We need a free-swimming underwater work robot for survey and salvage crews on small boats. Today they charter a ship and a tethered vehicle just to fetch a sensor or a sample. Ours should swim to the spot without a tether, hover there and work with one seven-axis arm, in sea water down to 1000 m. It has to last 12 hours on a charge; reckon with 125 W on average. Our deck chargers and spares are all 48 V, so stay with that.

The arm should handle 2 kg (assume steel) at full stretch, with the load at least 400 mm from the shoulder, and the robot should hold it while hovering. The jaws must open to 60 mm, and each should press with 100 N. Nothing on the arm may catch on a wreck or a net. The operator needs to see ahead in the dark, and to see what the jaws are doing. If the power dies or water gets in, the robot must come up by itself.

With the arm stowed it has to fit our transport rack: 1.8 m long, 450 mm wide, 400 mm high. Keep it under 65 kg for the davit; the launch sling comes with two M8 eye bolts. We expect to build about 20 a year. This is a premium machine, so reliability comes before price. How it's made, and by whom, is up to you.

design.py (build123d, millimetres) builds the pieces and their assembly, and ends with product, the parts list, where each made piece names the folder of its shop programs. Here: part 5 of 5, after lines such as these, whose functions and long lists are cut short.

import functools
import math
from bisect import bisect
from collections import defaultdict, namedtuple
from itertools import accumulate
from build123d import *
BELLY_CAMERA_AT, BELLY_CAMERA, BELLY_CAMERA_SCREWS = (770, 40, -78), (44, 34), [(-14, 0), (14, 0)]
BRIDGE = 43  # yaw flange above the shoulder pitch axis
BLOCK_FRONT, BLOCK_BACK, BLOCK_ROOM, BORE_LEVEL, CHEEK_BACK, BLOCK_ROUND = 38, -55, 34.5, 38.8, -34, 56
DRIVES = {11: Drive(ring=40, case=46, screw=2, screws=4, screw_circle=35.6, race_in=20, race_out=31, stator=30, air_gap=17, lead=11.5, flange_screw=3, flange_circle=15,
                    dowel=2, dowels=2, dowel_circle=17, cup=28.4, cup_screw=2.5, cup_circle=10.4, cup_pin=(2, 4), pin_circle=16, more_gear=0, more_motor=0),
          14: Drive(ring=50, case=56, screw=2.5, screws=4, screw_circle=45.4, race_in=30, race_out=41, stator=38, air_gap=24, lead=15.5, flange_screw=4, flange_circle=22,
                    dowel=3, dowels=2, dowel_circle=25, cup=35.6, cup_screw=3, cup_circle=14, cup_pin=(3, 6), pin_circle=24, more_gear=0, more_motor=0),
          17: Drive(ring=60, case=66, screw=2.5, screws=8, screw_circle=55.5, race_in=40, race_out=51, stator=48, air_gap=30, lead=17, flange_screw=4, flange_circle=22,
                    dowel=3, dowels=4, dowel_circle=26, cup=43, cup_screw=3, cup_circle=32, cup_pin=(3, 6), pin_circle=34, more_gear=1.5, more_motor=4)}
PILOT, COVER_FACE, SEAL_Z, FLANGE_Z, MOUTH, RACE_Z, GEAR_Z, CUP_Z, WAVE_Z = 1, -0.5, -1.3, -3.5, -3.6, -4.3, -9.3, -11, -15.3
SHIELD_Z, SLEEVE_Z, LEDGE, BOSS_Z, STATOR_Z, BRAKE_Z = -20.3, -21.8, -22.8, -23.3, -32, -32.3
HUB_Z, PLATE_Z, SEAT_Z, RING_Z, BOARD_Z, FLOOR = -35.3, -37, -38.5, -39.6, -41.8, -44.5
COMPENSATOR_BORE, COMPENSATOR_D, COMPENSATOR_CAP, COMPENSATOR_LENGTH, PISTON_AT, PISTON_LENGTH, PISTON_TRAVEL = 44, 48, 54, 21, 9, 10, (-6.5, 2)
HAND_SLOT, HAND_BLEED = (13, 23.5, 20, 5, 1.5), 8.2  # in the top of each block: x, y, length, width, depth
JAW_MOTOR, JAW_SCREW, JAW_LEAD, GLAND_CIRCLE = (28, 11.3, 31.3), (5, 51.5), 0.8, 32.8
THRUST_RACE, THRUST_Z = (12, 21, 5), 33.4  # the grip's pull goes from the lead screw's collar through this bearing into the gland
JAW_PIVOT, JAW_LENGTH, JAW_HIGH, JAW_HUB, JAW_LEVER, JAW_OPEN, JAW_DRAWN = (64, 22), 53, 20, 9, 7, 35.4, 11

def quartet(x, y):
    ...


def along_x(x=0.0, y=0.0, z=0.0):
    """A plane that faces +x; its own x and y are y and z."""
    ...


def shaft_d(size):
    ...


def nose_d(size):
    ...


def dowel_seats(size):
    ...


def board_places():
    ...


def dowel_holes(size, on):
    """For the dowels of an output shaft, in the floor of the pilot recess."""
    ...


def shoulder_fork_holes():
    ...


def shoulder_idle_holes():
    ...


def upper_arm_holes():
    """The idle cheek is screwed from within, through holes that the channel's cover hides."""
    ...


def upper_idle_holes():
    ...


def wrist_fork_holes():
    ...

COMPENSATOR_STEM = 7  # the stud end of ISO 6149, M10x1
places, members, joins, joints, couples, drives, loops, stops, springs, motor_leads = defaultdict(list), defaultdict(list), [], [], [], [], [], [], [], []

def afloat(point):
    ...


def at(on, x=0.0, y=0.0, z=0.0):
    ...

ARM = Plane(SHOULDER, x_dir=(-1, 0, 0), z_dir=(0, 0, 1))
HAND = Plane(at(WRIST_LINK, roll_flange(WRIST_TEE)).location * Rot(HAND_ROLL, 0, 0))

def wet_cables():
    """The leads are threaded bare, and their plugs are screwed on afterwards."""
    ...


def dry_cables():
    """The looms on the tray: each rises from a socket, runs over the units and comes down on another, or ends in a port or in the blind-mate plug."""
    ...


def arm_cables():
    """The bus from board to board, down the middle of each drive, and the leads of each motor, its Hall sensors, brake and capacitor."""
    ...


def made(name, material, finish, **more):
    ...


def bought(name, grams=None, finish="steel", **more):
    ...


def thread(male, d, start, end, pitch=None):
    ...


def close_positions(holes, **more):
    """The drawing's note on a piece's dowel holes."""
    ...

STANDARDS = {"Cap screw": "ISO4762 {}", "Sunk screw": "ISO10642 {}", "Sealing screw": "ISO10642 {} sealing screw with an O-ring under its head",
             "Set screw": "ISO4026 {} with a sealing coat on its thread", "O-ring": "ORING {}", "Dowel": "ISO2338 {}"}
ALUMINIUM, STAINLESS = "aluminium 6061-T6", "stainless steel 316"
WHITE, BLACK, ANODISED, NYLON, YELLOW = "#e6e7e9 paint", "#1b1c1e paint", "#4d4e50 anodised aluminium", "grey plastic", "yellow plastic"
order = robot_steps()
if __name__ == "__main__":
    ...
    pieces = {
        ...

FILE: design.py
        "Rack plug": bought("floating blind-mate plug, 50 ways, 5 A, with guide pins", 28, "black plastic"),
        "Rack socket": bought("blind-mate socket, 50 ways, 5 A", 22, "black plastic"),
        "Blanking plug": bought("blanking plug M10, anodised aluminium, with O-ring", 5, "aluminium", threads=[thread(True, 10, (0, 0, 0), (0, 0, -10))]),
        "Water switch": bought("sea-water switch M10 with two electrodes, 12 V, 1000 m, open when dry, with O-ring and pigtail", 6, "black plastic", threads=[thread(True, 10, (0, 0, 0), (0, 0, -10))]),
        "Bulkhead connector": bought("keyed bulkhead connector M10, anodised aluminium, 1000 m, with O-ring, pigtail and screw-on plug", 11, "aluminium", threads=[thread(True, 10, (0, 0, 0), (0, 0, -10))]),
        "Depth gauge": bought("depth sensor 0 to 200 bar, M10, with O-ring", 18, threads=[thread(True, 10, (0, 0, 0), (0, 0, -10))]),
        "Vacuum and relief port": bought("vacuum and relief valve M10, with O-ring", 18, threads=[thread(True, 10, (0, 0, 0), (0, 0, -10))]),
        "Kill switch": bought("latching push-button kill switch M10, 1000 m, 60 V 5 A", 22, "black plastic", threads=[thread(True, 10, (0, 0, 0), (0, 0, -14))]),
        "Charging socket": bought("charging socket M10, 1000 m, 60 V 5 A, with blanking plug", 22, "black plastic", threads=[thread(True, 10, (0, 0, 0), (0, 0, -14))]),
        "Camera housing": made("Camera housing", ALUMINIUM, "#1c1d1f anodised aluminium", threads=[thread(False, 44, (0, 0, 0), (0, 0, -4.4), 1)]),
        "Camera ring": made("Camera ring", ALUMINIUM, ANODISED, threads=[thread(True, 44, (0, 0, 0), (0, 0, -6.2), 1)]),
        "Camera window": bought("sapphire window 38 x 6", 27, "clear", material="glass"),
        "Camera module": bought("4K camera module with wide lens, 12 V 2 W", 45, "#0a0e18 plastic"),
        "Lamp": bought("LED lamp 12 V 10 W, 1000 m, M26 body with lens", 60, "aluminium", threads=[thread(True, 26, (0, 0, -16), (0, 0, -32), 1)]),
        "Lamp lens": bought("LED lamp 12 V 10 W, 1000 m, M26 body with lens", 3, "white plastic"),
        "Lamp nut": bought("ring nut M26x1", 5, "aluminium", threads=[thread(False, 26, (0, 0, -22), (0, 0, -27), 1)]),
        "Acoustic modem": bought("acoustic modem, potted, 12 V 2 W", 30, "#3a3a3c plastic"),
        "Obstacle sonar": bought("obstacle sonar, potted, 12 V 1 W", 30, "#2a2a2c plastic"),
        "Doppler log": bought("Doppler velocity log, 1000 m, 12 V 3 W", 250, "black plastic", threads=[thread(False, 4, (x, y, 0), (x, y, -9)) for x, y in quartet(18, 18)]),
        "Belly camera": bought("wide-angle network camera with LED ring, 1000 m, 12 V 4 W", 110, "black plastic", threads=[thread(False, 4, (x, y, 0), (x, y, -7)) for x, y in BELLY_CAMERA_SCREWS]),
        "Release magnet": bought("permanent holding magnet, 200 N, released by a pulse of 12 V 6 W, potted", 140, threads=[thread(False, 6, (0, 0, 0), (0, 0, -12))]),
        "Drop weight": made("Drop weight", "mild steel S235", "zinc steel"),
        "Antenna": bought("helical antenna for GNSS, satellite and radio, potted", 6, "black plastic"),
        "Stern duct": made("Stern duct", "PA12", BLACK),
        "Stern propeller": made("Stern propeller", "PA12", BLACK),
        "Stern motor base": made("Stern motor base", ALUMINIUM, ANODISED),
        "Stern bell": made("Stern bell", STAINLESS, "stainless steel"),
        "Stern shaft": made("Stern shaft", STAINLESS, "stainless steel"),
        "Stern stator": bought("frameless outer-rotor motor 58 x 34, 48 V 200 W, 2 N m, epoxy potted", 360, "copper"),
        "Stern magnet ring": bought("frameless outer-rotor motor 58 x 34, 48 V 200 W, 2 N m, epoxy potted", 160),
        "Stern bush": bought("flanged plain bearing 12x14x15, polymer", 1.2, "#d8c878 plastic"),
        "Pod guard": made("Pod guard", "PA12", BLACK),
        "Pod nozzle": made("Pod nozzle", "PA12", BLACK),
        "Pod propeller": made("Pod propeller", "PA12", BLACK),
        "Pod post": made("Pod post", STAINLESS, "stainless steel"),
        "Pod shaft": made("Pod shaft", STAINLESS, "stainless steel", threads=[thread(True, 4, (0, 0, 12), (0, 0, 18))]),
        "Pod stator": bought("outer-rotor motor kit 24 x 24, 48 V 60 W, epoxy potted", 22, "copper"),
        "Pod magnet bell": bought("outer-rotor motor kit 24 x 24, 48 V 60 W, epoxy potted", 26),
        "Guard screw": bought("thread-forming countersunk screw 2x8 for plastics", 0.1, "stainless steel", threads=[thread(True, 2, (0, 0, -1.3), (0, 0, -8), -0.4)]),
        "Thrust shim": bought("shim washer DIN 988 4x8x0.5", 0.15, "stainless steel"),
        "Pod bush": bought("flanged plain bearing 4x5.5x6, polymer", 0.2, "#d8c878 plastic"),
        "Shaft clip": bought("DIN6799 3.2", finish="stainless steel"),
        "Heave duct": made("Heave duct", "PA12", NYLON),
        "Heave thruster": bought("rim-driven thruster 86 x 26, brushless motor 48 V 130 W, 30 N both ways, 1000 m", 190, "black plastic"),
        "Heave rotor": bought("rim-driven thruster 86 x 26, brushless motor 48 V 130 W, 30 N both ways, 1000 m", 50, "black plastic"),
        "Yaw housing": made("Yaw housing", ALUMINIUM, ANODISED),
        "Shoulder fork": made("Shoulder fork", ALUMINIUM, ANODISED),
        "Shoulder cheek": made("Shoulder cheek", ALUMINIUM, ANODISED),
        "Side plate": made("Side plate", ALUMINIUM, ANODISED),
        "Shoulder housing": made("Shoulder housing", ALUMINIUM, ANODISED),
        "Elbow housing": made("Elbow housing", ALUMINIUM, ANODISED),
        "Wrist housing": made("Wrist housing", ALUMINIUM, ANODISED),
        "Upper arm": made("Upper arm", ALUMINIUM, ANODISED),
        "Upper cheek": made("Upper cheek", ALUMINIUM, ANODISED),
        "Upper cover": made("Upper cover", "aluminium 5052-H32", ANODISED),
        "Wrist fork": made("Wrist fork", ALUMINIUM, ANODISED),
        "Wrist cheek": made("Wrist cheek", ALUMINIUM, ANODISED),
        "Wrist cover": made("Wrist cover", "aluminium 5052-H32", ANODISED),
        "Hand": made("Hand", ALUMINIUM, ANODISED),
        "Gland": made("Gland", STAINLESS, "#6a6b6c stainless steel"),
        "Push rod": made("Push rod", "phosphor bronze", "bronze"),
        "Jaw": made("Jaw", STAINLESS, "#6a6b6c stainless steel"),
        "Jaw bush": bought("plain bearing 5x7x10, polymer", 0.3, "#d8c878 plastic"),
        "Jaw gearmotor": bought("brushless gear motor 28 x 20 with open case for running in oil, 36 V 12 W, 0.4 N m, with Hall sensors and collared M5 lead screw", 62, threads=[thread(False, 2, (x, y, JAW_MOTOR[1]), (x, y, JAW_MOTOR[1] + 6)) for x, y in board_places()]),
        "Jaw lead screw": bought("brushless gear motor 28 x 20 with open case for running in oil, 36 V 12 W, 0.4 N m, with Hall sensors and collared M5 lead screw", 7, threads=[thread(True, JAW_SCREW[0], (0, 0, THRUST_Z), (0, 0, JAW_SCREW[1]))]),
        "Thrust bearing shaft ring": bought("thrust ball bearing 12x21x5", 3),
        "Thrust bearing housing ring": bought("thrust ball bearing 12x21x5", 3),
        "Compensator barrel": made("Compensator barrel", ALUMINIUM, ANODISED, threads=[thread(True, 10, (0, 0, -COMPENSATOR_STEM), (0, 0, -1.5), 1), thread(True, COMPENSATOR_D, (0, 0, 14), (0, 0, COMPENSATOR_LENGTH), 1)]),
        "Compensator lid": made("Compensator lid", ALUMINIUM, ANODISED, threads=[thread(False, COMPENSATOR_D, (0, 0, 14.5), (0, 0, 19.2), 1)]),
        "Compensator piston": made("Compensator piston", "acetal (POM)", "white plastic"),
        "Wave spring": bought("crest-to-crest wave spring 33 x 27, stainless, free length 28, 3 N/mm", 8),
        "Rotor shaft": made("Rotor shaft", STAINLESS, "stainless steel"),
        "Long rotor shaft": made("Long rotor shaft", STAINLESS, "stainless steel"),
        "Cable tube": made("Cable tube", STAINLESS, "stainless steel"),
        "Long cable tube": made("Long cable tube", STAINLESS, "stainless steel"),
        "Bulk capacitor": bought("solid polymer capacitor 47 uF 50 V, on leads", 0.6, "black plastic"),
        "Seal cover 11": made("Seal cover 11", ALUMINIUM, ANODISED),
        "Front shield 11": made("Front shield 11", ALUMINIUM, "aluminium"),
        "Rear shield 11": made("Rear shield 11", ALUMINIUM, "aluminium"),
        "Motor sleeve 11": made("Motor sleeve 11", ALUMINIUM, "aluminium"),
        "Circular spline 11": bought("strain wave reducer set, short cup, size 11, 11 long, drilled to order, oil lubricated, 100:1, 5 N m average, 9 N m peak", 46),
        "Flexspline 11": bought("strain wave reducer set, short cup, size 11, 11 long, drilled to order, oil lubricated, 100:1, 5 N m average, 9 N m peak", 9),
        "Wave generator 11": bought("strain wave reducer set, short cup, size 11, 11 long, drilled to order, oil lubricated, 100:1, 5 N m average, 9 N m peak", 18),
        "Motor stator 11": bought("frameless brushless motor 30 x 10 with Hall sensors, for running in oil, 36 V 20 W, 0.07 N m", 26, "copper"),
        "Motor rotor 11": bought("frameless brushless motor 30 x 10 with Hall sensors, for running in oil, 36 V 20 W, 0.07 N m", 7),
        "Brake 11": bought("spring-applied pin brake 30 x 4.7 with toothed disc, for running in oil, 36 V 3 W, 0.12 N m", 14, "blackened steel", threads=[thread(False, 2, (x, y, PLATE_Z), (x, y, BRAKE_Z - 0.9)) for x, y in board_places()]),
        "Brake disc 11": bought("spring-applied pin brake 30 x 4.7 with toothed disc, for running in oil, 36 V 3 W, 0.12 N m", 2),
        "Seal cover 14": made("Seal cover 14", ALUMINIUM, ANODISED),
        "Front shield 14": made("Front shield 14", ALUMINIUM, "aluminium"),
        "Rear shield 14": made("Rear shield 14", ALUMINIUM, "aluminium"),
        "Motor sleeve 14": made("Motor sleeve 14", ALUMINIUM, "aluminium"),
        "Circular spline 14": bought("strain wave reducer set, short cup, size 14, 11 long, drilled to order, oil lubricated, 100:1, 7.7 N m average, 19 N m peak", 74),
        "Flexspline 14": bought("strain wave reducer set, short cup, size 14, 11 long, drilled to order, oil lubricated, 100:1, 7.7 N m average, 19 N m peak", 13),
        "Wave generator 14": bought("strain wave reducer set, short cup, size 14, 11 long, drilled to order, oil lubricated, 100:1, 7.7 N m average, 19 N m peak", 30),
        "Motor stator 14": bought("frameless brushless motor 38 x 10 with Hall sensors, for running in oil, 36 V 25 W, 0.11 N m", 38, "copper"),
        "Motor rotor 14": bought("frameless brushless motor 38 x 10 with Hall sensors, for running in oil, 36 V 25 W, 0.11 N m", 19),
        "Brake 14": bought("spring-applied pin brake 38 x 4.7 with toothed disc, for running in oil, 36 V 3 W, 0.25 N m", 24, "blackened steel", threads=[thread(False, 2, (x, y, PLATE_Z), (x, y, BRAKE_Z - 0.9)) for x, y in board_places()]),
        "Brake disc 14": bought("spring-applied pin brake 38 x 4.7 with toothed disc, for running in oil, 36 V 3 W, 0.25 N m", 4),
        "Seal cover 17": made("Seal cover 17", ALUMINIUM, ANODISED),
        "Front shield 17": made("Front shield 17", ALUMINIUM, "aluminium"),
        "Rear shield 17": made("Rear shield 17", ALUMINIUM, "aluminium"),
        "Motor sleeve 17": made("Motor sleeve 17", ALUMINIUM, "aluminium"),
        "Circular spline 17": bought("strain wave reducer set, short cup, size 17, 12.5 long, drilled to order, oil lubricated, 100:1, 27 N m average, 37 N m peak", 118),
        "Flexspline 17": bought("strain wave reducer set, short cup, size 17, 12.5 long, drilled to order, oil lubricated, 100:1, 27 N m average, 37 N m peak", 21),
        "Wave generator 17": bought("strain wave reducer set, short cup, size 17, 12.5 long, drilled to order, oil lubricated, 100:1, 27 N m average, 37 N m peak", 44),
        "Motor stator 17": bought("frameless brushless motor 48 x 14 with Hall sensors, for running in oil, 36 V 45 W, 0.36 N m", 92, "copper"),
        "Motor rotor 17": bought("frameless brushless motor 48 x 14 with Hall sensors, for running in oil, 36 V 45 W, 0.36 N m", 52),
        "Brake 17": bought("spring-applied pin brake 48 x 4.7 with toothed disc, for running in oil, 36 V 3 W, 0.5 N m", 40, "blackened steel", threads=[thread(False, 2, (x, y, PLATE_Z), (x, y, BRAKE_Z - 0.9)) for x, y in board_places()]),
        "Brake disc 17": bought("spring-applied pin brake 48 x 4.7 with toothed disc, for running in oil, 36 V 3 W, 0.5 N m", 5),
        "Output shaft 22": made("Output shaft 22", STAINLESS, "stainless steel"),
        "Shaft seal 22": bought("rotary shaft seal 22x28x3", 1.5, "black rubber", material="rubber NBR"),
        "Output bearing 20 outer ring": bought("crossed roller bearing 20x31x5", 8),
        "Output bearing 20 inner ring": bought("crossed roller bearing 20x31x5", 8),
        "Output shaft 32": made("Output shaft 32", STAINLESS, "stainless steel"),
        "Shaft seal 32": bought("rotary shaft seal 32x38x3", 1.5, "black rubber", material="rubber NBR"),
        "Output bearing 30 outer ring": bought("crossed roller bearing 30x41x5", 11),
        "Output bearing 30 inner ring": bought("crossed roller bearing 30x41x5", 11),
        "Output shaft 42": made("Output shaft 42", STAINLESS, "stainless steel"),
        "Shaft seal 42": bought("rotary shaft seal 42x48x3", 2, "black rubber", material="rubber NBR"),
        "Output bearing 40 outer ring": bought("crossed roller bearing 40x51x5", 14),
        "Output bearing 40 inner ring": bought("crossed roller bearing 40x51x5", 13),
        "Rotor bearing outer ring": bought("ball bearing 678, 8x12x2.5", 0.4),
        "Rotor bearing inner ring": bought("ball bearing 678, 8x12x2.5", 0.4),
        "Output encoder ring": bought("encoder ring magnet 13x5x0.9, magnetised across", 0.8),
        "Slip ring": bought("capsule slip ring for running in oil, 4 circuits, 48 V 2 A", 0.5, "black plastic"),
        "Slip ring rotor": bought("capsule slip ring for running in oil, 4 circuits, 48 V 2 A", 0.2, "black plastic"),
        "Trunnion bush": bought("plain bearing 10x12x3.8, polymer", 0.2, "#d8c878 plastic"),
        "Spacer M2": bought("nylon spacer 2.2x4x2.3", finish="white plastic", material="PA6"),
        "Spacer M3": bought("nylon spacer 3.2x6x5", finish="white plastic", material="PA6"),
        "Insert M3": bought("INSERT M3x4", finish="stainless steel", material=STAINLESS),
        "Insert M4": bought("INSERT M4x6", finish="stainless steel", material=STAINLESS),
        "Washer M6": bought("large washer ISO 7093 M6", 2.8, "stainless steel"),
        "Grommet": bought("cable bush 9 x 12 for 3 mm sheet", 0.3, "black plastic", material="PA6"),
        "Nut M4": bought("ISO10511 M4", finish="stainless steel"),
        "Nut M5": bought("ISO7040 M5", finish="stainless steel"),
        "Nut M6": bought("ISO7040 M6", finish="stainless steel"),
        "Washer M3": bought("ISO7089 M3", finish="stainless steel"),
        "Washer M5": bought("ISO7089 M5", finish="stainless steel"),
        "Nut M8": bought("ISO7040 M8", finish="stainless steel"),
        "Nut M10": bought("ISO4035 M10", finish="stainless steel"),
        "Washer M8": bought("ISO7089 M8", finish="stainless steel"),
    }
    for name in places:  # screws and dowels are A4 stainless, O-rings nitrile; screws in metal are set with threadlocker
        kind, _, size = name.rpartition(" ")
        if kind in STANDARDS:
            pieces[name] = bought(STANDARDS[kind].format(size), finish="black rubber" if kind == "O-ring" else "stainless steel")

    def pose(stern, pods, *arm):
        axes = ("shoulder yaw", "shoulder pitch", "upper-arm roll", "elbow", "forearm roll", "wrist pitch", "wrist roll", "grip")
        return {"stern propeller": stern, "heave propeller": pods, **{f"{level} {side} propeller": pods for level in ("upper", "lower") for side in ("port", "starboard")}, **dict(zip(axes, arm))}

    product = {
        "name": "Deep-sea work robot with a seven-axis arm",
        "yearly": 20,
        "pieces": pieces,
        "bodies": {"hull": members["hull"], **members},
        "joins": joins,
        "joints": joints,
        "couples": couples,
        "loops": loops,
        "stops": stops,
        "springs": springs,
        "drives": drives,
        # Each set of dowel holes is reamed in one set-up, and is gauged from its own seating face and pilot
        "tolerances": {**{f"Output shaft {shaft_d(size)}": close_positions(dowel_seats(size)) for size in DRIVES},
                       "Shoulder fork": close_positions(shoulder_fork_holes()), "Shoulder cheek": close_positions(shoulder_idle_holes()),
                       "Upper arm": close_positions(upper_arm_holes()), "Upper cheek": close_positions(upper_idle_holes()),
                       "Wrist fork": close_positions(wrist_fork_holes()),
                       "Hand": close_positions(dowel_holes(11, along_x()), datums=[[PILOT, DRIVES[11].dowel_circle / 2, 0], [PILOT / 2, nose_d(11) / 2 + 0.02, 0]])},
        "tools": [{"on": "Hand-1", "at": afloat(at(HAND, JAW_PIVOT[0] + JAW_LENGTH - 15).origin), "payload_kg": 2}],
        "balances": True,
        # Rails
        #   48 V battery, 35 Ah, 1.6 kWh: two packs in parallel, each with its BMS and 20 A fuse, on single cores of 4 mm2;
        #     charged at 3 A through the socket behind the hatch, a 5 A fuse and a blocking diode.
        #   48 V drives, 25 A: the battery through the contactor, fused on the power board for thruster drivers 1 to 5 and for the arm (3 A), and in a holder for driver 6 (5 A).
        #   36 V arm, 3.5 A: a step-down converter on the power board, with a clamp diode and 100 uF; the released brakes take up what the joints feed back.
        #   12 V, 2 x 3.3 A: two modules on the power board, fed ahead of the contactor through a 5 A fuse in a holder beside it, a 3 A fuse and the kill switch:
        #     one for computers, switch, radio, fan, cameras and sensors, one for lamps, strips, rescue unit and coil.
        #   3.3 V, 0.1 A: a converter on each joint board, for its controller, encoder, Hall sensors and bus.
        # Black and grey cables and the red looms of the tray are sheathed, and hold all the cores of their load.
        # The bow's looms end in a blind-mate plug on the tray, which meets its socket in the bow cap as the tray slides home.
        # Drives
        #   Stern motor, 200 W, 9 A peak: thruster driver 3, stern port 7, 5 mm cables of 1 mm2 cores.
        #   Pod motors, 60 W, 2.5 A peak: thruster drivers 1, 2, 4, 5, stern ports 5, 6, 8, 9, 3 mm cables through the pylons.
        #   Heave thruster, 130 W, 4 A peak: thruster driver 6, stern port 11, 3.5 mm cables.
        #     All six thruster motors are flooded, and the sea carries their heat away; they are not run in air.
        #     The water switch (bow port 10) closes the enable line of all six drivers only while it is wet. Its cores share the kill switch's loom to the power board;
        #     the line runs on in the looms of drivers 1 to 5, and through the main controller's plugs to driver 6.
        #   Seven joint motors (45, 25 and 20 W, 1.7 A peak at most) and the jaw motor: the bridge on each one's joint board, by three cores; their Hall sensors, by a lead of five.
        #     The four larger drives have 47 uF beside their boards.
        #   Seven pin brakes, 3 W: a low-side switch on the same board, by two cores; their pins drop in when the arm's 36 V is cut.
        #   Output encoders: a sensor on each joint board, over the ring magnet on the cable tube. The grip counts its motor's turns from the shut jaws.
        #   Joint boards: 36 V at 3.5 A and CAN from stern port 4, on cores of 0.25 mm2; each has a 2 A fuse. A slip ring takes the bus across the endless wrist roll.
        #     The bus runs past each board, whose plug hangs on a short tap; it is drawn from board to board
        # Sensors and the rest
        #   Nose cameras: image computer, bow ports 1, 3. Belly camera, Doppler log and sonar: network switch, stern port 10, bow ports 0, 2. Modem: main controller, bow port 8.
        #   Lamps and strips: switched on the power board, bow ports 4, 9, 7. Depth gauge: main controller, stern port 1.
        #   Antenna: coaxial cable through stern port 2 to the radio unit, which has 12 V and the controller's serial line from the power board.
        #   Inertial unit and both leak sensors: main controller. Fan: 12 V on the power board. Charging socket: bow port 5.
        # Stop circuit
        #   The kill switch (bow port 6) cuts both 12 V modules: the contactor drops, every drive stops, and the robot is off. The permanent magnet keeps the drop weight.
        #   The controller arms the rescue unit for each dive. On a leak it drops the contactor and stops its heartbeat, as it does when power fails;
        #     the rescue unit then pulses the magnet (stern port 0) from its own cell, which lets the weight go.
        "cables": wet_cables() + dry_cables() + arm_cables(),
        "order": order,
        "show": [{"light": True, "move": pose(900, 720, 0, 0, 0, 0, 0, 0, 0, 0), "seconds": 1, "steady": True},
                 {"move": pose(1260, 1800, 0, 70, 0, 0, 0, 0, 0, 0), "seconds": 1.6},
                 {"move": pose(1260, 2520, 35, 80, 0, -60, 0, 45, 0, 7), "seconds": 1.3},
                 {"move": pose(1260, 3240, 35, 80, 35, -60, -60, 45, 110, 2), "seconds": 1.1},
                 {"move": pose(1260, 3600, 35, 80, 35, -60, -60, 45, 110, -1), "seconds": 0.6},
                 {"move": pose(1620, 4320, 0, 50, 0, -30, 0, 0, 110, -1), "seconds": 1}],
        "spec": {"grams": 55100, "size": [1600, None, None], "volts": 48, "watts": 125, "run_hours": 12, "ip": 68,
                 "work": [{"drive": "grip", "by": "motor", "out": "inner jaw", "travel": 35, "newtons": 2 * 100 * JAW_LENGTH, "rated": 600}],
                 "flows": [{"of": "oil", "bar": 0.4, "bore": 2, "in": afloat(at(ARM, BLOCK_BACK + 1).origin), "out": afloat(at(ARM, 0, 0, BRIDGE + 5).origin)},
                           {"of": "oil", "bar": 0.4, "bore": 1, "in": afloat(at(ARM, BLOCK_BACK + 1).origin), "out": afloat(at(HAND, HAND_BLEED, 16).origin)}]},
    }
